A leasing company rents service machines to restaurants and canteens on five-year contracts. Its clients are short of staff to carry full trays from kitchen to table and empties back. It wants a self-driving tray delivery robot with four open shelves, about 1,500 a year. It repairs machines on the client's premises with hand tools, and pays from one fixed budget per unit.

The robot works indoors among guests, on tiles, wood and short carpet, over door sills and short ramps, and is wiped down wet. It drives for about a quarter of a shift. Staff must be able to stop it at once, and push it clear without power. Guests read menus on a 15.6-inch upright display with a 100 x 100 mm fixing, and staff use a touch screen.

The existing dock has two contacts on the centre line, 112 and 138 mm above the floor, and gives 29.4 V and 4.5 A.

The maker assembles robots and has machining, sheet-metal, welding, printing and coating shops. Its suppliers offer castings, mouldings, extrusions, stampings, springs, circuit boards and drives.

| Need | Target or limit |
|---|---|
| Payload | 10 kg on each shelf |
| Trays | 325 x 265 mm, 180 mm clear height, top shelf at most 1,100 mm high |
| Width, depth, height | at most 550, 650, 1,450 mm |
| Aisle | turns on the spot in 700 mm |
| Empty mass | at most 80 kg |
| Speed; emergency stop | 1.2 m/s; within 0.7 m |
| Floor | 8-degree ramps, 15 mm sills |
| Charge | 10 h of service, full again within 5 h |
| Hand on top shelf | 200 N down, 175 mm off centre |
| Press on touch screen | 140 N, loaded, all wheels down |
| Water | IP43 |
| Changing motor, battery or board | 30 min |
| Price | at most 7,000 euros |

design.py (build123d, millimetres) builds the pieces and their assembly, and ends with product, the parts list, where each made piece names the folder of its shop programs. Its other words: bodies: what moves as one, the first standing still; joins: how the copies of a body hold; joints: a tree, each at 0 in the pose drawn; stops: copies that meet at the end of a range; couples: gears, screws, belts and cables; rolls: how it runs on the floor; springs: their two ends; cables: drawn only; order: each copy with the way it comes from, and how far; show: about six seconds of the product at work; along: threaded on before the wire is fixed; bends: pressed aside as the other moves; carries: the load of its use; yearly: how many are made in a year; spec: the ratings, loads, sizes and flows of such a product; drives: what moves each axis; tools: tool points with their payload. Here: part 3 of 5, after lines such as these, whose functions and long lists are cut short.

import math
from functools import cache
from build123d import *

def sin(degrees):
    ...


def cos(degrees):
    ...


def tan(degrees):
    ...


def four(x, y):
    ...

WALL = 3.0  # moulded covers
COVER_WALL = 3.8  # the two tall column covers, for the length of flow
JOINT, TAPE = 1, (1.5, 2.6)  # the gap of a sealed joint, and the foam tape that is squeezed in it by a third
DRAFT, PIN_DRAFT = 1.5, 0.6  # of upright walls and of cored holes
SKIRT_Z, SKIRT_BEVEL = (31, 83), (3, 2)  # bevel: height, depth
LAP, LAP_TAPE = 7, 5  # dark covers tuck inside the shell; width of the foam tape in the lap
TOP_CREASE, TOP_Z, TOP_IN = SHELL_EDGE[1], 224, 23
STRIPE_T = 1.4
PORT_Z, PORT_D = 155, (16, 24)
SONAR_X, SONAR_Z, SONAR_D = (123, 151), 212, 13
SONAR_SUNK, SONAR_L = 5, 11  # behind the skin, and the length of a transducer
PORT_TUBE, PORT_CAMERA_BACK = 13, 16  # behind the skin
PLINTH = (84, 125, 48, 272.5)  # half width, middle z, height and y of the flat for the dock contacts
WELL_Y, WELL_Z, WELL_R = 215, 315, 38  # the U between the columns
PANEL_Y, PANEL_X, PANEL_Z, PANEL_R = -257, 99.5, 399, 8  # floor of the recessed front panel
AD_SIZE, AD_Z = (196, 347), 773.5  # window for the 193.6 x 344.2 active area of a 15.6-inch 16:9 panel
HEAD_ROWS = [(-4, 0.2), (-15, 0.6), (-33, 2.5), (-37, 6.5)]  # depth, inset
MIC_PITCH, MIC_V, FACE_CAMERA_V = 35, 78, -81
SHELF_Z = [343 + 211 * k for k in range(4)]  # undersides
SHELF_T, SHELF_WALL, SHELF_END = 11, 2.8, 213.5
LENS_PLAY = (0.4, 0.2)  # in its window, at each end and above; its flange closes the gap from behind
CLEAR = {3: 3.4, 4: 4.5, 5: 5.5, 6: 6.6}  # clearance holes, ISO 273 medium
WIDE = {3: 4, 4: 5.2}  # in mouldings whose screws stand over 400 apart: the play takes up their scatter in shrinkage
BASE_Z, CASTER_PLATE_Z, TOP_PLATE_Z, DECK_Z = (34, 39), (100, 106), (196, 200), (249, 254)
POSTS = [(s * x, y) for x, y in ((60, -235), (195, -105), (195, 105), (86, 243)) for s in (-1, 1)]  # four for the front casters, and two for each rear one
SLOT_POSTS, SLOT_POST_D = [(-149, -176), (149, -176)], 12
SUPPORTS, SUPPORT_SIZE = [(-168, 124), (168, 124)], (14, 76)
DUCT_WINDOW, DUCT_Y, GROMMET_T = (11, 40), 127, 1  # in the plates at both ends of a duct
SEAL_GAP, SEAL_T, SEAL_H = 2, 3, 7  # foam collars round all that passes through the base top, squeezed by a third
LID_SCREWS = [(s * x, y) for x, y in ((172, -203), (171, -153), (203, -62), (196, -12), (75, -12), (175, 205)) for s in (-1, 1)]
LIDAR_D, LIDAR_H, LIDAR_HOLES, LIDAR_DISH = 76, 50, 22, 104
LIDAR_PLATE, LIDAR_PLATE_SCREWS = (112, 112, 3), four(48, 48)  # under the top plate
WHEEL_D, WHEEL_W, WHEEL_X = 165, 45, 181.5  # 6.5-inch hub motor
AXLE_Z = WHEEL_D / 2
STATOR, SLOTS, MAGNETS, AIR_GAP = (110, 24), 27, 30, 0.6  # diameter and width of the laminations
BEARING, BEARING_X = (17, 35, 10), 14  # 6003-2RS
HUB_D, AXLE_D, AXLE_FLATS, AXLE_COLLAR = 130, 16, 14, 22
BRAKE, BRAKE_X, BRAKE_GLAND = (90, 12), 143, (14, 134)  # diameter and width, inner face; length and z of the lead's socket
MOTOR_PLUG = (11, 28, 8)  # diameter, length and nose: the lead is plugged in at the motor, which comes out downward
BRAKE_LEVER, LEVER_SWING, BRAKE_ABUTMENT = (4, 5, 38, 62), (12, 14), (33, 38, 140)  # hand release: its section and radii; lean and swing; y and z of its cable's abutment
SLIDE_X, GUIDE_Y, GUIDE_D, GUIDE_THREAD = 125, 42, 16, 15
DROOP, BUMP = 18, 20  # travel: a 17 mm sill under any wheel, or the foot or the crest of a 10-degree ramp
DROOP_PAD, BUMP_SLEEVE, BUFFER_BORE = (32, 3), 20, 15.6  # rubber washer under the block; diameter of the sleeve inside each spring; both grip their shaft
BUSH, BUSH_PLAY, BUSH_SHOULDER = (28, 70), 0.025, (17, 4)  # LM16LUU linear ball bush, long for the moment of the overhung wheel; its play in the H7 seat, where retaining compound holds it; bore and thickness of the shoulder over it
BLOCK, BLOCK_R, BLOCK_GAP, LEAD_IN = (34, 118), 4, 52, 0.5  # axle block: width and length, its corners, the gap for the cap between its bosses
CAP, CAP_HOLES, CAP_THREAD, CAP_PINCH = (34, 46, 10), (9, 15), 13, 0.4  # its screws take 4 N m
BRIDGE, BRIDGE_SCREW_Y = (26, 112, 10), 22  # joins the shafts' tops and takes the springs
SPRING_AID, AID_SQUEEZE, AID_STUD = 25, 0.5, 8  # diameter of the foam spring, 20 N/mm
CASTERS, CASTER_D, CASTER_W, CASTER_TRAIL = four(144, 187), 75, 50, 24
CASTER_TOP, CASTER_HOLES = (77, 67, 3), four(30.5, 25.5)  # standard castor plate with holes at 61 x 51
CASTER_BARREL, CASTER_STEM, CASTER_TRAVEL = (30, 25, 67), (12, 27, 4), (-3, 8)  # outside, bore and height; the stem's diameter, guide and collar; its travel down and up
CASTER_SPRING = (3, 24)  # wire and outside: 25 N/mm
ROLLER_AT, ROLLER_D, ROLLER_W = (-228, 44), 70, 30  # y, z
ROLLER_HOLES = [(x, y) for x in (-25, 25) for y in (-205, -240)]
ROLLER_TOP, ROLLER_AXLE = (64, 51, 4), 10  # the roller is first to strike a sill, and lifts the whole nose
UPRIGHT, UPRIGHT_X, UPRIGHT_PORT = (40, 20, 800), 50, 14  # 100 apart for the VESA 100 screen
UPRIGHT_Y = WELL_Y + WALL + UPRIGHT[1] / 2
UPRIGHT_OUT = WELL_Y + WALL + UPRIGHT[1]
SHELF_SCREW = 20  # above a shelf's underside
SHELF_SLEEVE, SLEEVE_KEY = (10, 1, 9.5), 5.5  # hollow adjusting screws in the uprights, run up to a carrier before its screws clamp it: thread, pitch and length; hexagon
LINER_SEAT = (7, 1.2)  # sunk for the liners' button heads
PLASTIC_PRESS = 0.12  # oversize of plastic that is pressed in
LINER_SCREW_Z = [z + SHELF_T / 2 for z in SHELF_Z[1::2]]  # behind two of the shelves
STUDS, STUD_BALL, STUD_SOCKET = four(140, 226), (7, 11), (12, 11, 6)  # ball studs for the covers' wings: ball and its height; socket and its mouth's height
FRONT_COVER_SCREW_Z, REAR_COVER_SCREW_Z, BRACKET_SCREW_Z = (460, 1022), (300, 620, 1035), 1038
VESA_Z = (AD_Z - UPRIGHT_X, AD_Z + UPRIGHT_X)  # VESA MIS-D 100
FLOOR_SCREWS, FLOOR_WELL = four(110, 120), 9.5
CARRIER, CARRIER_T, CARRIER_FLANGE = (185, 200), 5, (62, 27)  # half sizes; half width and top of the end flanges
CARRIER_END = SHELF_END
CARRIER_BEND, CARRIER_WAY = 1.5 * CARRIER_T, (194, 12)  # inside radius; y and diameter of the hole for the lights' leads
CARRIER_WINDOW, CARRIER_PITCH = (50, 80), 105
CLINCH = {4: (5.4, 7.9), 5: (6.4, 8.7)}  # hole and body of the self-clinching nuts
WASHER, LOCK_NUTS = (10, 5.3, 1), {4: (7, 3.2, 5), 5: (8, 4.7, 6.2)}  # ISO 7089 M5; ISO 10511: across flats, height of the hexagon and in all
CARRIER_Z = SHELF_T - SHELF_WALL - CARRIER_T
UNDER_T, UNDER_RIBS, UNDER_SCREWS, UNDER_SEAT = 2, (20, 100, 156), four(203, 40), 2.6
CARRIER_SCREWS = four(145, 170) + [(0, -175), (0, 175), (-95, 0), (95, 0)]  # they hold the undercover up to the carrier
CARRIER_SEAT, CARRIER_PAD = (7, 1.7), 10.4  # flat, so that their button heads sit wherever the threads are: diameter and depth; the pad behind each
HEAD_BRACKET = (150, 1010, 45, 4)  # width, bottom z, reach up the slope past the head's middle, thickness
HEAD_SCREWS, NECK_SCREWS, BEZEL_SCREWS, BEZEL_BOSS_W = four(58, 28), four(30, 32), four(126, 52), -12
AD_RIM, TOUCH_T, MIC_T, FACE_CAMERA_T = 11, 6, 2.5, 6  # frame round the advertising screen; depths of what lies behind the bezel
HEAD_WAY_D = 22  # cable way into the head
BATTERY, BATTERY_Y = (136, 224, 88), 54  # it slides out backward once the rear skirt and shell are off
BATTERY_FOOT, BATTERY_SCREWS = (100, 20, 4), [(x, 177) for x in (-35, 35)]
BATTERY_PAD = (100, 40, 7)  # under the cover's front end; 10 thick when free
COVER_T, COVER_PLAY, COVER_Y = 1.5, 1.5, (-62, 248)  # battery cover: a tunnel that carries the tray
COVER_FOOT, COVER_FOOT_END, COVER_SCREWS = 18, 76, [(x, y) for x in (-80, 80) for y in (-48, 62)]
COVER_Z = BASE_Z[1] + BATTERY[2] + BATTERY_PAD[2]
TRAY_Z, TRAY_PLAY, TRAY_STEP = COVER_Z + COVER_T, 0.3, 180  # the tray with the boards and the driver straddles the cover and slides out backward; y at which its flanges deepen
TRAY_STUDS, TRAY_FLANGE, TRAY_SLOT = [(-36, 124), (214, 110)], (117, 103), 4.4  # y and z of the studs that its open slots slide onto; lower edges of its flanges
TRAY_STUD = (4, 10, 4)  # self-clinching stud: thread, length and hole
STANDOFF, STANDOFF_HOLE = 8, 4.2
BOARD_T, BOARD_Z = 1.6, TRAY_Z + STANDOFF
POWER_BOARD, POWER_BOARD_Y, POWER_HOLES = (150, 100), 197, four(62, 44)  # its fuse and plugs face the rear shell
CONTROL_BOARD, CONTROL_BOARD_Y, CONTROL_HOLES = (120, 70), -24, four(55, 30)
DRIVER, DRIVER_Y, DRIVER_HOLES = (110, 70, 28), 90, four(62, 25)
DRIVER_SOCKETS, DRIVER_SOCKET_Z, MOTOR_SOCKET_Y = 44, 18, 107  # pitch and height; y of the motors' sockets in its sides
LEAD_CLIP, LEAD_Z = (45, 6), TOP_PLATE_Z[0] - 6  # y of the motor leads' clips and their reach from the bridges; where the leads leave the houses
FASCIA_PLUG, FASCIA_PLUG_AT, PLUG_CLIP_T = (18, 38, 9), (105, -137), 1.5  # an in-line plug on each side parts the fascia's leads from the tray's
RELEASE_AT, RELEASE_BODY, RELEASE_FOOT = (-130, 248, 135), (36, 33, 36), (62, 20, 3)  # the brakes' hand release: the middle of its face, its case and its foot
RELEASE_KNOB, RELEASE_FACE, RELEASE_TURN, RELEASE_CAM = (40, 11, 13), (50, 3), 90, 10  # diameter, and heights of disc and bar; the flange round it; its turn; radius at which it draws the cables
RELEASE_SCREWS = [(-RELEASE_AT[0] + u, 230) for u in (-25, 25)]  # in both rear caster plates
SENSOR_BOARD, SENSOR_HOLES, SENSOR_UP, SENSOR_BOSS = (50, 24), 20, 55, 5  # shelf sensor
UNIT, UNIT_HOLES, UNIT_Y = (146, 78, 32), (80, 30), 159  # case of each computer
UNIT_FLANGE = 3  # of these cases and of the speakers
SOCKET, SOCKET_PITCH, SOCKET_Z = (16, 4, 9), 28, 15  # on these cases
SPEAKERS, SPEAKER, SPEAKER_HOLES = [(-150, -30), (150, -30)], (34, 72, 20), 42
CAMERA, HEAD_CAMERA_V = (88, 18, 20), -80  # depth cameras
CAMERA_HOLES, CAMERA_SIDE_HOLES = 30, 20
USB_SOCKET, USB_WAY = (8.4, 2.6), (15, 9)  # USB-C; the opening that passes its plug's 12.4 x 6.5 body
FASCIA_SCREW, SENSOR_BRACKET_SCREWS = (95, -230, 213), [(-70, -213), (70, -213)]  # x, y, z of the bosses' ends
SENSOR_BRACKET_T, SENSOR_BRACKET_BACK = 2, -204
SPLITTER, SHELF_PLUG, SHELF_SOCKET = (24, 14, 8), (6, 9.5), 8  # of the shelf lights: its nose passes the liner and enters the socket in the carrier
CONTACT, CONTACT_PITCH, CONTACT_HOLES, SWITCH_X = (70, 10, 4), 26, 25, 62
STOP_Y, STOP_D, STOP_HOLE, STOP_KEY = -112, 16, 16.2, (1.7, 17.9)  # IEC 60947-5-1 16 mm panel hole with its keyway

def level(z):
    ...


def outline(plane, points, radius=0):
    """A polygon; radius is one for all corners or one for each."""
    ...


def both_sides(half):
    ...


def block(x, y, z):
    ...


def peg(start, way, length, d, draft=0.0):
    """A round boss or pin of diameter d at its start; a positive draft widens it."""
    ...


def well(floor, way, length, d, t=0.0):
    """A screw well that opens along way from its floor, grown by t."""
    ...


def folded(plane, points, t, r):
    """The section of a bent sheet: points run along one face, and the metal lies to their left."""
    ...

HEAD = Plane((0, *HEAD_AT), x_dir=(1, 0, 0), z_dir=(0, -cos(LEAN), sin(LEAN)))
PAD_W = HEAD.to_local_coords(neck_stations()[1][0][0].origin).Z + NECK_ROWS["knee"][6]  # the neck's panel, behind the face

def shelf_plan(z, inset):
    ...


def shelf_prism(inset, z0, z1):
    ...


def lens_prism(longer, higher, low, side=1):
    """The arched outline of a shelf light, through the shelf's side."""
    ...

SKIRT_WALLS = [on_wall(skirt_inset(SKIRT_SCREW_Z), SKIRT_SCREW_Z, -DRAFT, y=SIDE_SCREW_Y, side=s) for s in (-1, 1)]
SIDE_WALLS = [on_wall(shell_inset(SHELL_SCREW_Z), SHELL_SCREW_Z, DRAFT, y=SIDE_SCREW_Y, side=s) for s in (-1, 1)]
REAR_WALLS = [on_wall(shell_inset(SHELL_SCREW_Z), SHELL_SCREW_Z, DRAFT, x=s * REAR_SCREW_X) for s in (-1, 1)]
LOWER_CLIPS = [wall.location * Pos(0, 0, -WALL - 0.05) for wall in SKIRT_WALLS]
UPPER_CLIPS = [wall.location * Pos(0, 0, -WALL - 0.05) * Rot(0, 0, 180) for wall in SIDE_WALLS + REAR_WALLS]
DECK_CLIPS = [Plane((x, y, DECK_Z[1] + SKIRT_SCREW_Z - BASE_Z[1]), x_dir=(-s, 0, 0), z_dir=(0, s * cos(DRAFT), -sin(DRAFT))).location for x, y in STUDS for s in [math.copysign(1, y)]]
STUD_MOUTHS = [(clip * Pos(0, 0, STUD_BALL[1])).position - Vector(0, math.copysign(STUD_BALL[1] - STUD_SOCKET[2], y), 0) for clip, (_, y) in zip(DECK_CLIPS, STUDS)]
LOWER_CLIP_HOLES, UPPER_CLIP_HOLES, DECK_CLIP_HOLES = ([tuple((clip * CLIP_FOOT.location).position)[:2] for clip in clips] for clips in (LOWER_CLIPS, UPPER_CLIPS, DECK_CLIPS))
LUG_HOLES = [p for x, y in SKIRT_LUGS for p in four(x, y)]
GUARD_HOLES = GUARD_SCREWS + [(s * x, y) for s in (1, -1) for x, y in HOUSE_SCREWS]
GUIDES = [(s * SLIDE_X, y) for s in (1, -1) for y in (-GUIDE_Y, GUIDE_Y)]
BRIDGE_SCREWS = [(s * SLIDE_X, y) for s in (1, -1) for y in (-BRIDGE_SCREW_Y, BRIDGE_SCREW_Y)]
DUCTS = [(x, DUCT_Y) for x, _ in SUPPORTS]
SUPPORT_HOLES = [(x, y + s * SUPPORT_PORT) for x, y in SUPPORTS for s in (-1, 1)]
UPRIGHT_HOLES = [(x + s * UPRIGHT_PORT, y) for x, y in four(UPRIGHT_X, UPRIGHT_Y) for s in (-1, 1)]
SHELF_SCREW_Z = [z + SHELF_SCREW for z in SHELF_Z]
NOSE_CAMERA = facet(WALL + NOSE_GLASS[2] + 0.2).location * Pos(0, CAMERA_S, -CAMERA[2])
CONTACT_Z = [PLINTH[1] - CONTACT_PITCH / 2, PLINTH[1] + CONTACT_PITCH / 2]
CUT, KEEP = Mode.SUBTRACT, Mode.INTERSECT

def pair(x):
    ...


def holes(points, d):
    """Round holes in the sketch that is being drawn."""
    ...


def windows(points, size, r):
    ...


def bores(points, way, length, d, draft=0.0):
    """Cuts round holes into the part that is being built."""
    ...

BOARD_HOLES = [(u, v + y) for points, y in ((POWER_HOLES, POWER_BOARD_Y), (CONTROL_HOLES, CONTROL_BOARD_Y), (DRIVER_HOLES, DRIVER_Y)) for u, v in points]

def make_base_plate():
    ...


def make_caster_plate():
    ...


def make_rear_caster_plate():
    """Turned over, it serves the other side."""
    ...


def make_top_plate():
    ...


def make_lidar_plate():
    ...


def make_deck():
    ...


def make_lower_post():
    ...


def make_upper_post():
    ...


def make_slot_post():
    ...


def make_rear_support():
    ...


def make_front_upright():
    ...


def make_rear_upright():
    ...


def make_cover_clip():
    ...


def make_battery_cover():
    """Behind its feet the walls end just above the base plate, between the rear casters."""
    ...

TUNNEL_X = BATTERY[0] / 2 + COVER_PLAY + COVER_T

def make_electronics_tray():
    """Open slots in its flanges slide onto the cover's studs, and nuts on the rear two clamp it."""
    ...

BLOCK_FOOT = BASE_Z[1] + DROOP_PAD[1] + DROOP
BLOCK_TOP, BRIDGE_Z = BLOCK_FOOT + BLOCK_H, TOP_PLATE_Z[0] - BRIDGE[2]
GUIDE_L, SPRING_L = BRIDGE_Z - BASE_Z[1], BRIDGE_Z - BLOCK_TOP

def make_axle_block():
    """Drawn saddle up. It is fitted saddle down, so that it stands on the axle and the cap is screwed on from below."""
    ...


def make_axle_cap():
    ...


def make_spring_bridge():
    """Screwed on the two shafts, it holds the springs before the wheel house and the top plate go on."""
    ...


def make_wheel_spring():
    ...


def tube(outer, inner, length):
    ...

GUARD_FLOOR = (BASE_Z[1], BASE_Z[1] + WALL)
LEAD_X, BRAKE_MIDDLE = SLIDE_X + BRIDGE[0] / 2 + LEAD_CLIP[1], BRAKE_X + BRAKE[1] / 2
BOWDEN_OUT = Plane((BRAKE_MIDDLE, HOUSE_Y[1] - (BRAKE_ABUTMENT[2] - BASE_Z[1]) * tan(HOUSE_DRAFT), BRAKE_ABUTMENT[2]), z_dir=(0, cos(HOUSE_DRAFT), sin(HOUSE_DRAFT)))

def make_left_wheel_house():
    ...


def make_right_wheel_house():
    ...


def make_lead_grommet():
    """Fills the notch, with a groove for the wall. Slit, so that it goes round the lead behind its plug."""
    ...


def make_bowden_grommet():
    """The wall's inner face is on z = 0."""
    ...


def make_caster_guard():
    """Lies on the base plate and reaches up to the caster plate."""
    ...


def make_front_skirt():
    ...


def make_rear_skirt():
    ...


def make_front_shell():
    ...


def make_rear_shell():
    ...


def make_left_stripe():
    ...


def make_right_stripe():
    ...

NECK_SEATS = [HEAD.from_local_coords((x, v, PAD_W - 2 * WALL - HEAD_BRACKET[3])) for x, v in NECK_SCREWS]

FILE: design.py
def make_shelf_carrier():
    (x, y), t, (half, top) = CARRIER, CARRIER_T, CARRIER_FLANGE
    with BuildPart() as part:
        with BuildSketch(level(CARRIER_Z)):
            add(outline(Plane.XY, both_sides([(x - 30, -y), (x, 30 - y), (x, y - 30), (x - 30, y)]), 15))
        extrude(amount=t)
        extrude(folded(Plane.YZ, [(-CARRIER_END, top), (-CARRIER_END, CARRIER_Z), (CARRIER_END, CARRIER_Z), (CARRIER_END, top)], t, CARRIER_BEND), amount=half, both=True)
        with BuildSketch(level(CARRIER_Z)):
            with Locations(*[(u, 0) for a, b in zip(UNDER_RIBS, UNDER_RIBS[1:]) for u in pair((a + b) / 2)]), GridLocations(1, CARRIER_PITCH, 1, 3):
                RectangleRounded(*CARRIER_WINDOW, 10)
            with Locations((0, CARRIER_WAY[0])):
                Circle(CARRIER_WAY[1] / 2)
            with Locations(*CARRIER_SCREWS):
                Circle(3 / 2)
        extrude(amount=t, mode=CUT)
        bores([(u, -WELL_Y, SHELF_SCREW) for u in pair(UPRIGHT_X)], (0, 1, 0), 2 * WELL_Y, CLINCH[5][0])
        bores([(0, CARRIER_END, SHELF_SCREW)], (0, -1, 0), t, SHELF_SOCKET)
    return part.part


def under_wells(t):
    return [well((x, y, UNDER_SEAT), (0, 0, -1), UNDER_SEAT + (0.5 if t > 1 else 2), 6.4, t) for x, y in UNDER_SCREWS]


def under_seats(t=0.0):
    d, depth = CARRIER_SEAT
    return [well((x, y, depth), (0, 0, -1), depth + 2, d, t) for x, y in CARRIER_SCREWS]


def make_shelf_undercover():
    with BuildPart() as part:
        extrude(shelf_plan(0, SHELF_WALL + 0.3), amount=UNDER_T, dir=(0, 0, 1))
        with BuildSketch(level(UNDER_T)):
            with Locations(*[(x, 0) for u in UNDER_RIBS for x in pair(u)]):
                Rectangle(1.3, 330)
            with Locations(*CARRIER_SCREWS):
                Circle(CARRIER_PAD / 2)
        extrude(amount=CARRIER_Z - UNDER_T, taper=1)
        add(under_wells(1.8))
        add(under_wells(0) + under_seats(), mode=CUT)
        bores([(x, y, 0) for x, y in CARRIER_SCREWS], (0, 0, 1), CARRIER_Z, WIDE[3])
        bores([(x, y, 0) for x, y in UNDER_SCREWS], (0, 0, 1), UNDER_SEAT + 3, 3.2)
    return part.part


def make_shelf_lens():
    with BuildPart() as part:
        add(lens_prism(-LENS_PLAY[0], -LENS_PLAY[1], 0) & (shelf_prism(-0.2, -1, 20) - shelf_prism(SHELF_WALL + 0.02, -2, 21)))
        add(lens_prism(1.6, 1.6, UNDER_T + 0.3) & (shelf_prism(SHELF_WALL + 0.02, -2, 21) - shelf_prism(SHELF_WALL + 1.2, -3, 22)))
    return part.part


# ---------------------------------------------------------------- boards
def bare_board(size, points, d):
    with BuildPart() as part:
        with BuildSketch():
            Rectangle(*size)
            holes(points, d)
        extrude(amount=BOARD_T)
    return part.part


def make_power_board():
    return bare_board(POWER_BOARD, POWER_HOLES, 3.2)


def make_control_board():
    return bare_board(CONTROL_BOARD, CONTROL_HOLES, 3.2)


def make_shelf_sensor():
    return bare_board(SENSOR_BOARD, [(x, 0) for x in pair(SENSOR_HOLES)], 2.7)


# ---------------------------------------------------------------- bought parts
def turned(points, axis=Axis.Z, radius=0):
    """A round part from (radius, position along the axis) points."""
    plane = Plane.XZ if axis == Axis.Z else Plane((0, 0, 0), x_dir=(0, 1, 0), z_dir=(0, 0, -1))
    with BuildPart() as part:
        revolve(outline(plane, points, radius), axis=axis)
    return part.part


def both_ends(half):
    return [*half, *((r, -x) for r, x in reversed(half))]


HEADS = {"ISO7380": {3: (5.7, 1.65, 2), 4: (7.6, 2.2, 2.5), 5: (9.5, 2.75, 3), 6: (10.5, 3.3, 4)}, "ISO4762": {5: (8.5, 5, 4), 6: (10, 6, 5)}, "ISO10642": {6: (13.44, 3.72, 4)},
         "TAPPING": {2.2: (4.2, 1.8, 1.2), 2.9: (5.5, 2.4, 1.6), 3.5: (6.6, 2.9, 2), 4.2: (8, 3.5, 2.4)}}  # diameter, height, key


@cache
def screw(name):
    standard, size = name.split()
    d, length = map(float, size.lstrip("M").split("x"))
    head, height, key = HEADS[standard][d]
    tip = (0.1 * d, 0.8 * d) if standard == "TAPPING" else (0.39 * d, 0.11 * d)
    crown = {"ISO7380": [(head / 2, 0.15 * height), (0.45 * head, 0.4 * height), (0.22 * head + 0.4, height)], "ISO10642": [],
             "ISO4762": [(head / 2, 0.9 * height), (0.45 * head, height)], "TAPPING": [(head / 2, 0.55 * height), (0.33 * head, height)]}[standard]
    neck, top = (0, height) if crown else (-height, 0)
    with BuildPart() as part:
        add(turned([(0, -length), (tip[0], -length), (d / 2, tip[1] - length), (d / 2, neck), (head / 2, 0), *crown, (0, top)]))
        with BuildSketch(level(top)):
            RegularPolygon(key / 2, 6, major_radius=False)
        extrude(amount=-0.55 * height, mode=CUT)
    return part.part


def make_clinch_nut(d):
    shank, body = CLINCH[d]
    return turned([(d / 2, -0.9), (shank / 2, -0.9), (shank / 2, 0), (body / 2, 0), (body / 2, 2), (d / 2, 2)])


def make_shelf_sleeve():
    """Its nose is on z = 0. The hexagon runs through, and passes the shelf's screw."""
    d, _, length = SHELF_SLEEVE
    with BuildPart() as part:
        add(turned([(0, 0), (d / 2 - LEAD_IN, 0), (d / 2, LEAD_IN), (d / 2, length), (0, length)]))
        with BuildSketch():
            RegularPolygon(SLEEVE_KEY / 2, 6, major_radius=False)
        extrude(amount=length, mode=CUT)
    return part.part


def make_ball_stud():
    ball, z = STUD_BALL
    with BuildPart() as part:
        with BuildSketch():
            RegularPolygon(3.5, 6, major_radius=False)
        extrude(amount=3)
        add(peg((0, 0, -5), (0, 0, 1), z + 5, 4))
        with Locations((0, 0, z)):
            Sphere(ball / 2)
    return part.part


def make_stud_socket():
    """Its mouth is on z = 0, and its lip closes behind the ball."""
    (d, depth, mouth), (ball, z) = STUD_SOCKET, STUD_BALL
    r, middle = ball / 2, z - mouth
    return turned([(r + 0.7, 0), (d / 2, 0), (d / 2, depth), (r, depth), (r, middle - 1), (r - 0.6, middle - 2.2), (r - 0.6, 1.5)])


def make_lock_nut(d):
    flats, hexagon, height = LOCK_NUTS[d]
    with BuildPart() as part:
        with BuildSketch():
            RegularPolygon(flats / 2, 6, major_radius=False)
        extrude(amount=hexagon)
        add(turned([(0, hexagon), (flats / 2 - 0.25, hexagon), (0.4 * flats, height), (0, height)]))
        bores([(0, 0, 0)], (0, 0, 1), height, d)
    return part.part


def make_guide_shaft():
    r = GUIDE_D / 2
    with BuildPart() as part:
        add(turned([(0, 0), (r - LEAD_IN, 0), (r, LEAD_IN), (r, GUIDE_L - LEAD_IN), (r - LEAD_IN, GUIDE_L), (0, GUIDE_L)]))
        for end, way in ((0, 1), (GUIDE_L, -1)):
            bores([(0, 0, end)], (0, 0, way), GUIDE_THREAD, 6)
    return part.part


def make_linear_bush():
    r, length, bore = (BUSH[0] - BUSH_PLAY) / 2, BUSH[1], GUIDE_D / 2 + 0.02
    return turned([(bore, 0), (r, 0), (r, length - LEAD_IN), (r - LEAD_IN, length), (bore, length)])


def make_spring_aid():
    """Hangs under z = 0 by its stud, and is drawn as long as it is when free."""
    r, length = SPRING_AID / 2, SPRING_L + AID_SQUEEZE
    return turned([(0, -length), (r - 2, -length), (r, 2 - length), (r, 0), (3, 0), (3, AID_STUD), (0, AID_STUD)])


def make_motor_axle():
    """Hollow for the cable from the brake inward, with two flats that take the motor's torque."""
    (end, shoulder), side, r = (SLIDE_X + x - WHEEL_X for x in pair(BLOCK[0] / 2)), WHEEL_W / 2, BEARING[0] / 2
    with BuildPart() as part:
        add(turned([(3, end), (AXLE_D / 2 - 0.8, end), (AXLE_D / 2, end + 0.8), (AXLE_D / 2, shoulder), (AXLE_COLLAR / 2, shoulder), (AXLE_COLLAR / 2, -side), (r, -side),
                    (r, side - 4), (0, side - 4), (0, -6), (3, -6)], Axis.X))
        for s in (-1, 1):
            add(block((end, shoulder), pair(AXLE_D), sorted((s * AXLE_FLATS / 2, s * AXLE_D))), mode=CUT)
    return part.part


def lever_plane(lean):
    """The middle plane of the brake's release lever, leaning backward about the axle."""
    return Plane((BRAKE_MIDDLE - WHEEL_X, 0, 0), x_dir=(0, cos(lean), -sin(lean)), z_dir=(1, 0, 0))


def make_motor_brake():
    """The magnet with its springs and armature, fixed on the axle's collar. On top are the socket for the motor's one lead, the lever's slot and its cable's abutment."""
    (d, width), x, (length, z), (t, wide, root, _), (near, far, cable) = BRAKE, BRAKE_X - WHEEL_X, BRAKE_GLAND, BRAKE_LEVER, BRAKE_ABUTMENT
    lean, swing = LEVER_SWING
    ends = [lever_plane(a).from_local_coords((u, r)) for a, u, radii in ((lean, -wide / 2, (root - 1, d)), (lean + swing, wide / 2, (d, root - 1))) for r in radii]
    with BuildPart() as part:
        add(turned([(AXLE_COLLAR / 2, x), (d / 2, x), (d / 2, x + width), (AXLE_COLLAR / 2, x + width)], Axis.X, [0, 1, 0, 0]))
        extrude(outline(lever_plane(0), [(p.Y, p.Z) for p in ends]), amount=t / 2 + 0.1, both=True, mode=CUT)
        add(block((x + 1, x + width - 1), (-length, 0), (d / 2 - 4, z - AXLE_Z + 6)))
        add(block((x + 2, x + width - 2), (near, far), (d / 4, cable - AXLE_Z + 5)))
        bores([(x + width / 2, near, cable - AXLE_Z)], (0, 1, 0), far - near, 5)
        bores([(x + width / 2, -length, z - AXLE_Z)], (0, 1, 0), MOTOR_PLUG[2], MOTOR_PLUG[2])
    return part.part


def make_brake_lever():
    """Turns a ball ramp that lifts the armature."""
    t, wide, root, tip = BRAKE_LEVER
    with BuildPart() as part:
        extrude(outline(lever_plane(LEVER_SWING[0]), both_sides([(wide / 2, root), (wide / 2, tip)]), [0, 2, 2, 0]), amount=t / 2, both=True)
    return part.part


def make_motor_plug():
    """Its shoulder is on z = 0."""
    r, length, nose = MOTOR_PLUG[0] / 2, *MOTOR_PLUG[1:]
    return turned([(0, -nose), (nose / 2, -nose), (nose / 2, 0), (r, 0), (r, length - 8), (4, length), (0, length)])


def make_motor_brake_disc():
    """On the rotor's inner cover, drawn with the brake released."""
    x, cover = BRAKE_X + BRAKE[1] + 0.3 - WHEEL_X, 0.3 - WHEEL_W / 2
    return turned([(AXLE_COLLAR, x), (BRAKE[0] / 2, x), (BRAKE[0] / 2, cover), (AXLE_COLLAR, cover)], Axis.X)


def make_motor_stator():
    r, side = STATOR[0] / 2, STATOR[1] / 2
    with BuildPart() as part:
        add(turned(both_ends([(BEARING[0] / 2, 3), (34, 3), (34, side), (r, side)]), Axis.X))
        with BuildSketch(Plane.YZ), PolarLocations(r - 7, SLOTS):
            Rectangle(16, 2.5)
        extrude(amount=side, both=True, mode=CUT)
    return part.part


def make_motor_magnets():
    r, side = STATOR[0] / 2 + AIR_GAP, STATOR[1] / 2
    with BuildPart() as part:
        add(turned(both_ends([(r, side), (r + 5, side)]), Axis.X))
        with BuildSketch(Plane.YZ), PolarLocations(r + 1, MAGNETS):
            Rectangle(4, 1.5)
        extrude(amount=side, both=True, mode=CUT)
    return part.part


def make_motor_bearing():
    bore, outside, side = (v / 2 for v in BEARING)
    return turned(both_ends([(bore + 0.03, side), (bore + 2.5, side), (bore + 2.5, side - 0.5), (outside - 2.5, side - 0.5), (outside - 2.5, side), (outside, side)]), Axis.X)


def make_motor_rotor():
    side, r, seat, ring = WHEEL_W / 2 - 0.3, HUB_D / 2, BEARING[1] / 2, STATOR[0] / 2 + AIR_GAP + 5
    inner, outer = BEARING_X - BEARING[2] / 2, BEARING_X + BEARING[2] / 2
    room = both_ends([(seat, outer), (seat, inner), (seat + 3, inner), (seat + 3, side - 5), (ring, side - 5)])
    return turned([(BEARING[0] / 2 + 0.5, -side), (r, -side), (r, side), (0, side), (0, outer), *room, (BEARING[0] / 2 + 0.5, -outer)], Axis.X)


def make_tyre():
    side, r = WHEEL_W / 2, WHEEL_D / 2
    grooves = [p for x in pair(7) for p in ((r, x - 1.2), (r - 2, x - 0.8), (r - 2, x + 0.8), (r, x + 1.2))]
    return turned([(HUB_D / 2, -side), (r, -side), *grooves, (r, side), (HUB_D / 2, side)], Axis.X, [0, 4, *[0] * 8, 4, 0])


STEM_RACE = -CASTER_TOP[2] - CASTER_TRAVEL[1]  # top of the swivel's upper race
STEM_COLLAR = CASTER_STEM[1] - CASTER_TRAVEL[0]
CASTER_SEATS = (STEM_COLLAR + CASTER_STEM[2], CASTER_BARREL[2] - 4)  # of its spring


def make_caster_mount():
    """Its plate hangs under z = 0, and its barrel stands up through the frame."""
    (outside, bore, height), (stem, guide, _), t = CASTER_BARREL, CASTER_STEM, CASTER_TOP[2]
    with BuildPart() as part:
        with BuildSketch():
            RectangleRounded(*CASTER_TOP[:2], 8)
            holes(CASTER_HOLES, CLEAR[6])
        extrude(amount=-t)
        add(turned([(0, 0), (outside / 2, 0), (outside / 2, height - 1), (outside / 2 - 1, height), (0, height)]))
        bores([(0, 0, guide)], (0, 0, 1), CASTER_SEATS[1] - guide, bore)
        bores([(0, 0, -t)], (0, 0, 1), guide + t, stem + 0.08)
    return part.part


def make_caster_stem():
    """Slides in the barrel's dry bush, whose friction damps it. Its race meets the plate, and its collar the bush."""
    r, collar = CASTER_STEM[0] / 2, CASTER_SPRING[1] / 2
    return turned([(0, -20), (r, -20), (r, STEM_RACE - 3), (21, STEM_RACE - 3), (21, STEM_RACE), (r, STEM_RACE), (r, STEM_COLLAR), (collar, STEM_COLLAR), (collar, CASTER_SEATS[0]), (0, CASTER_SEATS[0])])


def make_caster_spring():
    wire, outside = CASTER_SPRING
    return tube(outside, outside - 2 * wire, CASTER_SEATS[1] - CASTER_SEATS[0])


def make_caster_fork():
    axle, bore = (0, CASTER_TRAIL, CASTER_D / 2 - CASTER_PLATE_Z[0]), CASTER_STEM[0] / 2 + 0.05
    with BuildPart() as part:
        add(turned([(0, -20.1), (bore, -20.1), (bore, STEM_RACE - 3), (22, STEM_RACE - 3), (22, -18), (14, -23), (0, -23)]))
        with BuildSketch(Plane.YZ):
            Polygon((-13, -21), (-13, axle[2]), (axle[1] + 20, axle[2] + 22), (14, -21), align=None)
            with Locations(axle[1:]):
                Circle(CASTER_D / 2 - 6)
                Circle(4.05, mode=CUT)
        extrude(amount=6.8, both=True)
    return part.part


def make_caster_wheels():
    r, side = CASTER_D / 2, CASTER_W / 2
    return turned([(0, -side), (r, -side), (r, -7), (4, -7), (4, 7), (r, 7), (r, side), (0, side)], Axis.X, [0, 2.5, 2.5, 0, 0, 2.5, 2.5, 0])


def make_roller_fork():
    y, z, side, t = ROLLER_AT[0], ROLLER_AT[1] - CASTER_PLATE_Z[0], ROLLER_W / 2 + 0.2, ROLLER_TOP[2]
    with BuildPart() as part:
        with BuildSketch():
            with Locations((0, y + 5.5)):
                RectangleRounded(*ROLLER_TOP[:2], 5)
            holes(ROLLER_HOLES, CLEAR[5])
        extrude(amount=-t)
        for x in (-side - t, side):
            extrude(outline(Plane.YZ.offset(x), [(y - 7, -t), (y - 9, z - 9), (y + 9, z - 9), (y + 18, -t)], [0, 7, 7, 0]), amount=t)
        add(peg((-side, y, z), (1, 0, 0), 2 * side, ROLLER_AXLE))
    return part.part


def make_roller():
    r, side, bore = ROLLER_D / 2, ROLLER_W / 2, ROLLER_AXLE / 2 + 0.05
    return turned([(bore, -side), (r, -side), (r, side), (bore, side)], Axis.X, [0, 3, 3, 0])


def case(size, r):
    """A box that stands on z = 0."""
    with BuildPart() as part:
        with BuildSketch():
            RectangleRounded(*size[:2], r)
        extrude(amount=size[2])
    return part.part


def make_unit(fins):
    """The flanged case of a computer."""
    with BuildPart() as part:
        with BuildSketch():
            RectangleRounded(2 * UNIT_HOLES[0] + 14, UNIT[1], 4)
            holes(four(*UNIT_HOLES), CLEAR[4])
        extrude(amount=UNIT_FLANGE)
        add(case(UNIT, 3))
        with BuildSketch(level(UNIT[2])):
            with GridLocations(UNIT[0] / (fins + 1), 1, fins, 1):
                Rectangle(UNIT[0] / (fins + 1) - 2.5, UNIT[1])
        extrude(amount=-6, mode=CUT)
        with BuildSketch(level(SOCKET_Z - SOCKET[2] / 2)):
            with GridLocations(SOCKET_PITCH, 1, 5, 1):
                Rectangle(SOCKET[0], UNIT[1] + 2 * SOCKET[1])
            Rectangle(UNIT[0] + 2 * SOCKET[1], SOCKET[0])
        extrude(amount=SOCKET[2])
    return part.part


def make_motor_driver():
    """CAN is plugged in at the front, a motor on each side, and the supply and the brakes with the enable line at the back."""
    width, depth, height = DRIVER
    with BuildPart() as part:
        with BuildSketch():
            RectangleRounded(2 * DRIVER_HOLES[3][0] + 10, depth, 4)
            holes(DRIVER_HOLES, CLEAR[3])
        extrude(amount=BOARD_T)
        add(case(DRIVER, 3))
        with BuildSketch(level(height)):
            with GridLocations(width / 8, 1, 7, 1):
                Rectangle(width / 8 - 2.5, depth)
        extrude(amount=-4, mode=CUT)
        with BuildSketch(level(DRIVER_SOCKET_Z - SOCKET[2] / 2)):
            for y, count in ((-depth / 2, 1), (depth / 2, 2)):
                with Locations((0, y)), GridLocations(DRIVER_SOCKETS, 1, count, 1):
                    Rectangle(SOCKET[0], 2 * SOCKET[1])
            with Locations((0, MOTOR_SOCKET_Y - DRIVER_Y)), GridLocations(width, 1, 2, 1):
                Rectangle(2 * SOCKET[1] - 2, SOCKET[0] - 4)
        extrude(amount=SOCKET[2])
    return part.part


def make_battery():
    """Its foot, at the back, is screwed to the base plate."""
    width, length, t = BATTERY_FOOT
    with BuildPart() as part:
        with BuildSketch():
            with Locations((0, BATTERY[1] / 2)):
                RectangleRounded(width, 2 * length, 5)
            holes([(x, y - BATTERY_Y) for x, y in BATTERY_SCREWS], CLEAR[5])
        extrude(amount=t)
        add(case(BATTERY, 6))
    return part.part


def make_speaker():
    with BuildPart() as part:
        with BuildSketch():
            SlotOverall(2 * SPEAKER_HOLES + 12, 12, rotation=90)
            holes([(0, y) for y in pair(SPEAKER_HOLES)], CLEAR[4])
        extrude(amount=UNIT_FLANGE)
        add(case(SPEAKER, 5))
        add(case((26, 56, 2), 12), mode=CUT)
    return part.part


def make_lidar():
    r = LIDAR_D / 2
    with BuildPart() as part:
        add(turned([(0, 0), (r, 0), (r, 29), (r - 2, 30), (r - 4, LIDAR_H), (0, LIDAR_H)], radius=[0, 0, 0, 0, 3, 0]))
        bores([(x, y, 0) for x, y in four(LIDAR_HOLES, LIDAR_HOLES)], (0, 0, 1), 6, 3)
    return part.part


def make_depth_camera():
    with BuildPart() as part:
        add(case(CAMERA, 3))
        with BuildSketch(level(CAMERA[2])):
            with Locations((-28, 0), (-8, 0), (28, 0)):
                Circle(4)
        extrude(amount=-1, mode=CUT)
        bores([(x, 0, 0) for x in pair(CAMERA_HOLES)], (0, 0, 1), 6, 3)
        bores([(x, CAMERA[1] / 2, CAMERA[2] / 2) for x in pair(CAMERA_SIDE_HOLES)], (0, -1, 0), 6, 3)
        with BuildSketch(Plane.XY, Plane((0, CAMERA[1] / 2, CAMERA[2] / 2), x_dir=(1, 0, 0), z_dir=(0, -1, 0))):  # a socket in the back and one in the side
            SlotOverall(*USB_SOCKET)
        extrude(amount=0.5, mode=CUT)
    return part.part


def make_ad_screen():
    """Its glass faces +z and stands in the cover's window; the VESA bosses end on z = 0."""
    glass = -UPRIGHT_OUT - PANEL_Y
    with BuildPart() as part:
        with BuildSketch():
            with Locations(*four(UPRIGHT_X, UPRIGHT_X)):
                Circle(6)
        extrude(amount=6)
        with BuildSketch(level(6)):
            RectangleRounded(AD_SIZE[0] + 2 * AD_RIM, AD_SIZE[1] + 2 * AD_RIM, 3)
        extrude(amount=glass - 6 - COVER_WALL - JOINT)
        with BuildSketch(level(6)):
            RectangleRounded(AD_SIZE[0] - 1, AD_SIZE[1] - 1, 1)
        extrude(amount=glass - 6)
        bores([(x, y, 0) for x, y in four(UPRIGHT_X, UPRIGHT_X)], (0, 0, 1), 10, 4)
    return part.part


def make_screen_seal():
    """Stuck on the screen's frame, round its glass."""
    return collar([size + 1 for size in AD_SIZE], 1, LAP_TAPE, TAPE[0])


def make_microphones():
    """A strip with four sound tubes that stand in the bezel's holes."""
    with BuildPart() as part:
        add(case((3 * MIC_PITCH + 12, 9, MIC_T), 1))
        with BuildSketch(level(MIC_T)), GridLocations(MIC_PITCH, 1, 4, 1):
            Circle(0.85)
        extrude(amount=WALL - 0.5)
    return part.part


def make_shelf_socket():
    """Pressed into the carrier's flange from inside, so that its mouth is flush; its collar stands on z = 0."""
    r, bore, mouth = (SHELF_SOCKET + PLASTIC_PRESS) / 2, SHELF_PLUG[0] / 2 + 0.05, 0.1 - CARRIER_T
    return turned([(bore, mouth), (r, mouth), (r, 0), (r + 0.8, 0), (r + 0.8, 1), (r, 1), (r, 2.5), (0, 2.5), (0, 0.1), (bore, 0.1)])


def make_splitter_plug():
    with BuildPart() as part:
        add(case(SPLITTER, 1))
        add(peg((0, 0, 0), (0, 0, -1), SHELF_PLUG[1], SHELF_PLUG[0]))
    return part.part


def make_floor_plug():
    r = FLOOR_WELL / 2 + (WELL_Z - DECK_Z[1] - WALL) * tan(DRAFT)
    return turned([(0, -6), (r - 0.8, -6), (r, -4), (r + 0.1, 0), (r + 2, 0), (r + 1.6, 0.6), (0, 1)])


def collar(size, r, t, height):
    """A band of thickness t round a rectangle with round corners."""
    with BuildPart() as part:
        with BuildSketch():
            RectangleRounded(size[0] + 2 * t, size[1] + 2 * t, r + t)
            windows([(0, 0)], size, r)
        extrude(amount=height)
    return part.part


def make_duct_grommet():
    """Its flange lies on z = 0."""
    way = [size - 2 * GROMMET_T for size in DUCT_WINDOW]
    with BuildPart() as part:
        add(collar(way, 4 - GROMMET_T, 2.5 * GROMMET_T, GROMMET_T))
        add(collar(way, 4 - GROMMET_T, GROMMET_T, TOP_PLATE_Z[1] - TOP_PLATE_Z[0]).moved(Pos(0, 0, TOP_PLATE_Z[0] - TOP_PLATE_Z[1])))
    return part.part


def make_head_grommet():
    r, t = HEAD_WAY_D / 2, HEAD_BRACKET[3]
    return turned([(r - 2, -1.5), (r + 2, -1.5), (r + 2, 0), (r, 0), (r, t), (r - 2, t)])


def make_lead_clip():
    """Hangs under z = 0, and opens downward."""
    drop = LEAD_CLIP[1]
    with BuildPart() as part:
        with BuildSketch(Plane.XZ):
            with Locations((0, -drop)):
                Circle(4.8)
                Circle(3.05, mode=CUT)
                Rectangle(4, drop, align=(Align.CENTER, Align.MAX), mode=CUT)
        extrude(amount=4, both=True)
        add(block(pair(4), pair(9), (-2, 0)))
    return part.part


def make_plug_clip():
    """Hangs under z = 0; the lips of its two jaws close under the plug."""
    half, height, t = FASCIA_PLUG[0] / 2, FASCIA_PLUG[2], PLUG_CLIP_T
    jaw = [(half, -t), (half, -t - height), (half - 0.6, -t - height), (half + 0.4, -t - height - 2), (half + 1, -t - height - 2), (half + 1, 0)]
    with BuildPart() as part:
        extrude(outline(Plane.XZ, both_sides(jaw)), amount=8, both=True)
    return part.part


def make_fascia_plug():
    """Plug and socket as they are latched together."""
    width, length, height = FASCIA_PLUG
    with BuildPart() as part:
        add(case(FASCIA_PLUG, 1))
        add(block(pair(3), (-length / 2 + 2, -length / 2 + 10), (-2, 0)))  # the latch
    return part.part


def make_release_body():
    """Draws both brakes' cables by a cam with a detent at each end, and opens its switch as it does. The middle of its face is the origin, and it faces +y."""
    (width, depth, height), (flange, t), floor = RELEASE_BODY, RELEASE_FACE, CASTER_PLATE_Z[1] - RELEASE_AT[2]
    screws_at = [(-x - RELEASE_AT[0], y - RELEASE_AT[1]) for x, y in RELEASE_SCREWS]
    with BuildPart() as part:
        with BuildSketch(level(floor)):
            with Locations((0, screws_at[0][1])):
                RectangleRounded(*RELEASE_FOOT[:2], 3)
            holes(screws_at, CLEAR[4])
        extrude(amount=RELEASE_FOOT[2])
        add(block(pair(width / 2), (-depth, -t), (floor + RELEASE_FOOT[2], height / 2)))
        add(peg((0, 0, 0), (0, -1, 0), t, flange))
        bores([(0, 0, 0)], (0, -1, 0), 20, 10.1)
    return part.part


def make_release_knob():
    """Its bar stands upright while the brakes are on."""
    d, disc, bar = RELEASE_KNOB
    with BuildPart() as part:
        add(peg((0, -20, 0), (0, 1, 0), 21, 10))
        add(peg((0, 0.3, 0), (0, 1, 0), disc, d))
        extrude(outline(Plane.YZ, [(disc, 1 - d / 2), (disc + bar, 1 - d / 2), (disc + bar, d / 2 - 1), (disc, d / 2 - 1)], [0, 4, 4, 0]), amount=4, both=True)
    return part.part


def make_tray_stud():
    d, length, _ = TRAY_STUD
    return turned([(0, 0), (d / 2, 0), (d / 2, length - 0.4), (d / 2 - 0.4, length), (0, length)])


def make_sonar():
    r = SONAR_D / 2
    return turned([(0, 0), (r, 0), (r, SONAR_L), (r - 1.5, SONAR_L), (r - 1.5, SONAR_L - 1), (0, SONAR_L - 1)])


def make_port_camera():
    r, front = PORT_D[0] / 2 - 0.05, PORT_CAMERA_BACK - 3
    return turned([(0, 0), (r, 0), (r, front), (5, front), (3, front + 1), (0, front + 1.3)])


def make_face_camera():
    with BuildPart() as part:
        add(case((14, 14, FACE_CAMERA_T), 1))
        with BuildSketch(level(FACE_CAMERA_T)):
            Circle(3.8)
        extrude(amount=1.2)
    return part.part


def make_motor_encoder():
    return turned([(BEARING[0] / 2, 3), (30, 3), (30, 3 + BOARD_T), (BEARING[0] / 2, 3 + BOARD_T)], Axis.X)


def make_stop_button():
    r, (key, across) = STOP_D / 2, STOP_KEY
    with BuildPart() as part:
        add(turned([(0, -20), (r - 1, -20), (r - 1, -9), (r, -9), (r, 0), (10, 0), (10, 5), (6, 5), (6, 10), (15, 10), (15, 15), (9, 19), (0, 20)]))
        add(block(pair(key / 2 - 0.1), (0, across - STOP_HOLE / 2 - 0.2), (-2, 0)))
    return part.part


def make_stop_nut():
    with BuildPart() as part:
        with BuildSketch():
            RegularPolygon(9.5, 6, major_radius=False)
            holes([(0, 0)], STOP_D)
        extrude(amount=3)
    return part.part


def make_rocker_switch():
    with BuildPart() as part:
        add(block(pair(10.5), pair(7.5), (0, 2)))
        add(block(pair(9.5), pair(6.35), (-12, 0)))
        extrude(outline(Plane.XZ, [(-8, 2), (8, 2), (8, 5), (0, 3.2), (-8, 2.6)]), amount=5, both=True)
        extrude(outline(Plane.XZ, both_sides([(9.4, -9), (10.1, -WALL - 0.05)])), amount=3, both=True)  # snap-in wings
        add([block((x - 0.4, x + 0.4), pair(2.4), (-17, -12)) for x in pair(3.5)])
    return part.part


# ---------------------------------------------------------------- screws: size and seats, the z axis of each out of its head
# All that go into metal are bought with a locking patch (DIN 267-28), since the robot shakes; the patch isn't drawn
def seat(point, way=(0, 0, 1)):
    return Plane(point, z_dir=way).location


def above(points, z):
    return [Pos(x, y, z) for x, y in points]


def below(points, z):
    return [Pos(x, y, z) * Rot(180, 0, 0) for x, y in points]


def on_uprights(y, heights, way):
    return [seat((x, y, z), (0, way, 0)) for z in heights for x in pair(UPRIGHT_X)]


SIDES = [Pos(0, 0, 0), Rot(0, 0, 180)]  # left, right
HEAD_CAMERA = HEAD.location * Pos(0, HEAD_CAMERA_V + CAMERA[2] / 2, HEAD_ROWS[-1][0] - CAMERA[1] / 2) * Rot(90, 0, 0)
SLIDES = [Pos(x, 0, 0) for x in (SLIDE_X, -SLIDE_X)]
SCREWS = {
    "Base screw": ("ISO7380 M6x16", below(POSTS + GUIDES, BASE_Z[0])),
    "Top plate screw": ("ISO7380 M6x16", above(POSTS[2:], TOP_PLATE_Z[1])),
    "Nose screw": ("ISO10642 M6x16", above(POSTS[:2], TOP_PLATE_Z[1])),

    "Slot screw": ("ISO7380 M6x16", below(SLOT_POSTS + SUPPORT_HOLES, TOP_PLATE_Z[0])),
    "Deck screw": ("ISO7380 M6x16", above(SLOT_POSTS + SUPPORT_HOLES, DECK_Z[1])),
    "Upright screw": ("ISO7380 M6x16", below(UPRIGHT_HOLES, DECK_Z[0])),
    "Caster screw": ("ISO7380 M6x10", below([(x + u, y + v) for x, y in CASTERS for u, v in CASTER_HOLES], CASTER_PLATE_Z[0] - CASTER_TOP[2])),
    "Roller screw": ("ISO7380 M5x10", below(ROLLER_HOLES, CASTER_PLATE_Z[0] - ROLLER_TOP[2])),
    "Cap screw": ("ISO4762 M5x20", [side * at for side in SLIDES for at in below(four(*CAP_HOLES), AXLE_Z - AXLE_FLATS / 2 - CAP[2])]),
    "Guide screw": ("ISO10642 M6x20", above(GUIDES, TOP_PLATE_Z[0])),
    "Bridge screw": ("ISO7380 M6x12", above(BRIDGE_SCREWS, TOP_PLATE_Z[1])),
    "Release screw": ("ISO7380 M4x8", above([(-x, y) for x, y in RELEASE_SCREWS], CASTER_PLATE_Z[1] + RELEASE_FOOT[2])),
    "Guard screw": ("ISO7380 M4x8", above(GUARD_HOLES, GUARD_FLOOR[1])),
    "Battery cover screw": ("ISO7380 M4x6", above(COVER_SCREWS, BASE_Z[1] + COVER_T)),
    "Battery screw": ("ISO7380 M5x10", above(BATTERY_SCREWS, BASE_Z[1] + BATTERY_FOOT[2])),
    "Board screw": ("ISO7380 M3x6", above(BOARD_HOLES, BOARD_Z + BOARD_T)),
    "Unit screw": ("ISO7380 M4x8", above([(u, v - UNIT_Y) for u, v in four(*UNIT_HOLES)], CASTER_PLATE_Z[1] + UNIT_FLANGE) + above(four(*UNIT_HOLES), DECK_Z[1] + UNIT_FLANGE)),
    "Speaker screw": ("ISO7380 M4x8", above([(x, y + v) for x, y in SPEAKERS for v in pair(SPEAKER_HOLES)], DECK_Z[1] + UNIT_FLANGE)),
    "Lidar screw": ("ISO7380 M3x8", below(four(LIDAR_HOLES, LIDAR_HOLES), TOP_PLATE_Z[0] - LIDAR_PLATE[2])),
    "Lidar plate screw": ("ISO7380 M4x8", below(LIDAR_PLATE_SCREWS, TOP_PLATE_Z[0] - LIDAR_PLATE[2])),
    "Lower clip screw": ("ISO7380 M4x10", below(LOWER_CLIP_HOLES, BASE_Z[0]) + below(DECK_CLIP_HOLES, DECK_Z[0])),
    "Upper clip screw": ("ISO7380 M4x8", above(UPPER_CLIP_HOLES, TOP_PLATE_Z[1])),
    "Skirt screw": ("ISO7380 M4x8", below(sorted(LUG_HOLES, key=lambda p: p[1]), SKIRT_Z[0])),
    "Side screw": ("ISO7380 M4x6", [wall.offset(-STRIPE_T).location for wall in SKIRT_WALLS + REAR_WALLS]),
    "Stripe screw": ("ISO7380 M4x8", [wall.location for wall in SIDE_WALLS]),
    "Lid screw": ("ISO7380 M4x8", above(LID_SCREWS, TOP_PLATE_Z[1] + WALL)),
    "Sensor bracket screw": ("ISO7380 M4x10", below(SENSOR_BRACKET_SCREWS, TOP_PLATE_Z[0])),
    "Fascia screw": ("TAPPING 3.5x13", [seat((x, FASCIA_SCREW[1] + SENSOR_BRACKET_T, FASCIA_SCREW[2]), (0, 1, 0)) for x in pair(FASCIA_SCREW[0])]),
    "Camera screw": ("ISO7380 M3x6", [NOSE_CAMERA * Pos(x, 0, -SENSOR_BRACKET_T) * Rot(180, 0, 0) for x in pair(CAMERA_HOLES)]
                     + [HEAD.location * Pos(x, HEAD_CAMERA_V, HEAD_ROWS[-1][0] + WALL) for x in pair(CAMERA_SIDE_HOLES)]),
    "Contact screw": ("ISO7380 M3x6", [seat((x, PLINTH[3] - WALL, z), (0, -1, 0)) for z in CONTACT_Z for x in pair(CONTACT_HOLES)]),
    "Terminal screw": ("ISO7380 M3x4", [seat((0, PLINTH[3], z), (0, -1, 0)) for z in CONTACT_Z]),
    "Floor screw": ("ISO7380 M4x8", above(FLOOR_SCREWS, DECK_Z[1] + WALL)),
    "Shelf screw": ("ISO7380 M5x35", [at for z in SHELF_SCREW_Z for s in (-1, 1) for at in on_uprights(s * UPRIGHT_OUT, [z], s)]),
    "Undercover screw": ("TAPPING 2.9x9.5", [at for z in SHELF_Z for at in below(UNDER_SCREWS, z + UNDER_SEAT)]),
    "Carrier screw": ("ISO7380 M3x6", [at for z in SHELF_Z for at in below(CARRIER_SCREWS, z + CARRIER_SEAT[1])]),
    "Liner screw": ("ISO7380 M3x6", [at for s in (-1, 1) for at in on_uprights(s * (WELL_Y + LINER_SEAT[1]), LINER_SCREW_Z, -s)]),
    "Sensor screw": ("TAPPING 2.2x6.5", [seat((x, -WELL_Y - WALL - SENSOR_BOSS - BOARD_T, z + SENSOR_UP), (0, -1, 0)) for z in SHELF_Z for x in pair(SENSOR_HOLES)]),
    "Screen screw": ("ISO7380 M4x30", on_uprights(-WELL_Y, VESA_Z, 1)),
    "Front cover screw": ("TAPPING 4.2x38", on_uprights(-WELL_Y, FRONT_COVER_SCREW_Z, 1)),
    "Rear cover screw": ("ISO7380 M4x10", on_uprights(UPRIGHT_OUT + COVER_WALL, REAR_COVER_SCREW_Z, 1)),
    "Head bracket screw": ("ISO7380 M5x35", on_uprights(WASHER[2] - WELL_Y - WALL, [BRACKET_SCREW_Z], 1)),
    "Head screw": ("TAPPING 4.2x19", [HEAD.location * at for at in below(HEAD_SCREWS, PAD_W - WALL - HEAD_BRACKET[3])]),
    "Bezel screw": ("TAPPING 2.9x9.5", [HEAD.location * at for at in below(BEZEL_SCREWS, BEZEL_BOSS_W - WALL)]),
    "Neck screw": ("ISO7380 M4x8", [seat(point, -HEAD.z_dir) for point in NECK_SEATS]),
}


def screws(name):
    size, seats = SCREWS[name]
    return [at * screw(size) for at in seats]


def placed(places, piece):
    return [at * piece for at in places]


def slides(at):
    return [side * at for side in SLIDES]


def shelves(at=Pos(0, 0, 0), turns=SIDES[:1]):
    return [Pos(0, 0, z) * turn * at for z in SHELF_Z for turn in turns]


if __name__ == "__main__":
    origin, head = Pos(0, 0, 0), HEAD.location
    casters, motors = above(CASTERS, CASTER_PLATE_Z[0]), [side * Pos(WHEEL_X, 0, AXLE_Z) for side in SIDES]
    brakes = [Pos(x, 0, AXLE_Z) for x in (WHEEL_X, WHEEL_X - 2 * BRAKE_MIDDLE)]
    studs = [seat((s * (TUNNEL_X - COVER_T), y, z), (s, 0, 0)) for s in (1, -1) for y, z in TRAY_STUDS]
    plugs = [(x, FASCIA_PLUG_AT[1]) for x in pair(FASCIA_PLUG_AT[0])]
    assembly = Compound(children=[
        Pos(0, 0, BASE_Z[0]) * make_base_plate(),  # Base plate-1
        *placed(above(POSTS, BASE_Z[1]), make_lower_post()),  # Lower post
        Pos(0, 0, CASTER_PLATE_Z[0]) * make_caster_plate(),  # Caster plate-1
        *placed([Pos(0, 0, CASTER_PLATE_Z[1]) * Rot(0, 180, 0), Pos(0, 0, CASTER_PLATE_Z[0])], make_rear_caster_plate()),  # Rear caster plate
        *placed(above(POSTS, CASTER_PLATE_Z[1]), make_upper_post()),  # Upper post
        Pos(0, 0, TOP_PLATE_Z[0]) * make_top_plate(),  # Top plate-1
        *placed(above(SLOT_POSTS, TOP_PLATE_Z[1]), make_slot_post()),  # Slot post
        *placed(above(SUPPORTS, TOP_PLATE_Z[1]), make_rear_support()),  # Rear support
        Pos(0, 0, DECK_Z[0]) * make_deck(),  # Deck-1
        *placed(above([(x, -UPRIGHT_Y) for x in pair(UPRIGHT_X)], DECK_Z[1]), make_front_upright()),  # Front upright
        *placed(above([(x, UPRIGHT_Y) for x in pair(UPRIGHT_X)], DECK_Z[1]), make_rear_upright()),  # Rear upright
        *placed(LOWER_CLIPS + UPPER_CLIPS + DECK_CLIPS, make_cover_clip()),  # Cover clip
        *placed(DECK_CLIPS, make_ball_stud()),  # Ball stud
        *placed([seat(mouth, (0, math.copysign(1, mouth.Y), 0)) for mouth in STUD_MOUTHS], make_stud_socket()),  # Stud socket
        *placed(above(GUIDES, BASE_Z[1]), make_guide_shaft()),  # Guide shaft
        *placed(above(GUIDES, BASE_Z[1]), tube(DROOP_PAD[0], BUFFER_BORE, DROOP_PAD[1])),  # Droop pad
        *placed(above(GUIDES, BLOCK_FOOT), make_linear_bush()),  # Linear bush
        *placed(slides(Pos(0, 0, BLOCK_TOP) * Rot(0, 180, 0)), make_axle_block()),  # Axle block
        *placed(slides(Pos(0, 0, AXLE_Z - AXLE_FLATS / 2 - CAP[2])), make_axle_cap()),  # Axle cap
        *placed(above(GUIDES, BLOCK_TOP), make_wheel_spring()),  # Wheel spring
        *placed(above(GUIDES, BLOCK_TOP + BUMP), tube(BUMP_SLEEVE, BUFFER_BORE, SPRING_L - BUMP)),  # Bump sleeve
        *placed(slides(Pos(0, 0, BRIDGE_Z)), make_spring_bridge()),  # Spring bridge
        *placed(slides(Pos(0, 0, BRIDGE_Z)), make_spring_aid()),  # Spring aid
        *placed(motors, make_motor_axle()),  # Motor axle
        *placed(motors, make_motor_stator()),  # Motor stator
        *placed(motors, make_motor_encoder()),  # Motor encoder
        *placed(brakes, make_motor_brake()),  # Motor brake
        *placed(brakes, make_brake_lever()),  # Brake lever
        *placed([seat((s * BRAKE_MIDDLE, -BRAKE_GLAND[0], BRAKE_GLAND[1]), (0, -1, 0)) for s in (1, -1)], make_motor_plug()),  # Motor plug
        *placed(motors, make_motor_brake_disc()),  # Motor brake disc
        *placed([at * Pos(x, 0, 0) for at in motors for x in pair(BEARING_X)], make_motor_bearing()),  # Motor bearing
        *placed(motors, make_motor_magnets()),  # Motor magnets
        *placed(motors, make_motor_rotor()),  # Motor rotor
        *placed(motors, make_tyre()),  # Tyre
        *placed(casters, make_caster_mount()),  # Caster mount
        *placed(casters, make_caster_stem()),  # Caster stem
        *placed([at * Pos(0, 0, CASTER_SEATS[0]) for at in casters], make_caster_spring()),  # Caster spring
        *placed(casters, make_caster_fork()),  # Caster fork
        *placed([Pos(x, y + CASTER_TRAIL, CASTER_D / 2) for x, y in CASTERS], make_caster_wheels()),  # Caster wheels
        Pos(0, 0, CASTER_PLATE_Z[0]) * make_roller_fork(),  # Roller fork-1
        Pos(0, *ROLLER_AT) * make_roller(),  # Roller-1
        origin * make_caster_guard(),  # Caster guard-1
        origin * make_left_wheel_house(),  # Left wheel house-1
        origin * make_right_wheel_house(),  # Right wheel house-1
        *placed([Pos(s * LEAD_X, 0, 0) for s in (1, -1)], make_lead_grommet()),  # Lead grommet
        *placed([Pos(x, 0, 0) * BOWDEN_OUT.location for x in (0, -2 * BRAKE_MIDDLE)], make_bowden_grommet()),  # Bowden grommet
        Pos(*RELEASE_AT) * make_release_body(),  # Release body-1
        Pos(*RELEASE_AT) * make_release_knob(),  # Release knob-1
        seat(RELEASE_AT, (0, 1, 0)) * tube(RELEASE_FACE[0], RELEASE_KNOB[0] + 2, SEAL_T),  # Release seal-1
        Pos(0, BATTERY_Y, BASE_Z[1]) * make_battery(),  # Battery-1
        Pos(0, BATTERY_Y - BATTERY[1] / 2 + BATTERY_PAD[1] / 2, COVER_Z - BATTERY_PAD[2]) * case(BATTERY_PAD, 4),  # Battery pad-1
        Pos(0, 0, BASE_Z[1]) * make_battery_cover(),  # Battery cover-1
        *placed(studs, make_tray_stud()),  # Tray stud
        Pos(0, 0, TRAY_Z) * make_electronics_tray(),  # Electronics tray-1
        *placed([at * Pos(0, 0, 2 * COVER_T + TRAY_PLAY) for at in studs[1::2]], make_lock_nut(4)),  # Tray nut
        *placed(above(BOARD_HOLES, TRAY_Z), tube(STANDOFF_HOLE, 3, STANDOFF)),  # Standoff
        Pos(0, POWER_BOARD_Y, BOARD_Z) * make_power_board(),  # Power board-1
        Pos(0, CONTROL_BOARD_Y, BOARD_Z) * make_control_board(),  # Control board-1
        Pos(0, DRIVER_Y, BOARD_Z) * make_motor_driver(),  # Motor driver-1
        Pos(0, -UNIT_Y, CASTER_PLATE_Z[1]) * make_unit(15),  # Navigation computer-1
        Pos(0, 0, DECK_Z[1]) * make_unit(11),  # Display computer-1
        *placed(above(SPEAKERS, DECK_Z[1]), make_speaker()),  # Speaker
        Pos(0, 0, TOP_PLATE_Z[0]) * make_lidar(),  # Lidar-1
        Pos(0, 0, TOP_PLATE_Z[0] - LIDAR_PLATE[2]) * make_lidar_plate(),  # Lidar plate-1
        Pos(0, 0, TOP_Z - 4 - SEAL_H) * tube(LIDAR_D + 2 * SEAL_T, LIDAR_D, SEAL_H),  # Lidar seal-1
        *placed(above(SLOT_POSTS, TOP_Z - SEAL_H), tube(SLOT_POST_D + 2 * SEAL_T, SLOT_POST_D, SEAL_H)),  # Post seal
        *placed(above(SUPPORTS, TOP_Z - SEAL_H), collar(SUPPORT_SIZE, 3, SEAL_T, SEAL_H)),  # Support seal
        *placed(below(DUCTS, TOP_PLATE_Z[0]) + above(DUCTS, DECK_Z[1]), make_duct_grommet()),  # Duct grommet
        *placed([Pos(s * (SLIDE_X + BRIDGE[0] / 2), LEAD_CLIP[0], LEAD_Z) * Rot(0, -s * 90, 0) for s in (1, -1)], make_lead_clip()),  # Lead clip
        *placed(above(plugs, TOP_PLATE_Z[0]), make_plug_clip()),  # Plug clip
        *placed(above(plugs, TOP_PLATE_Z[0] - PLUG_CLIP_T - FASCIA_PLUG[2]), make_fascia_plug()),  # Fascia plug
        origin * make_front_skirt(),  # Front skirt-1
        origin * make_rear_skirt(),  # Rear skirt-1
        origin * make_front_shell(),  # Front shell-1
        origin * make_rear_shell(),  # Rear shell-1
        origin * make_left_stripe(),  # Left stripe-1
        origin * make_right_stripe(),  # Right stripe-1
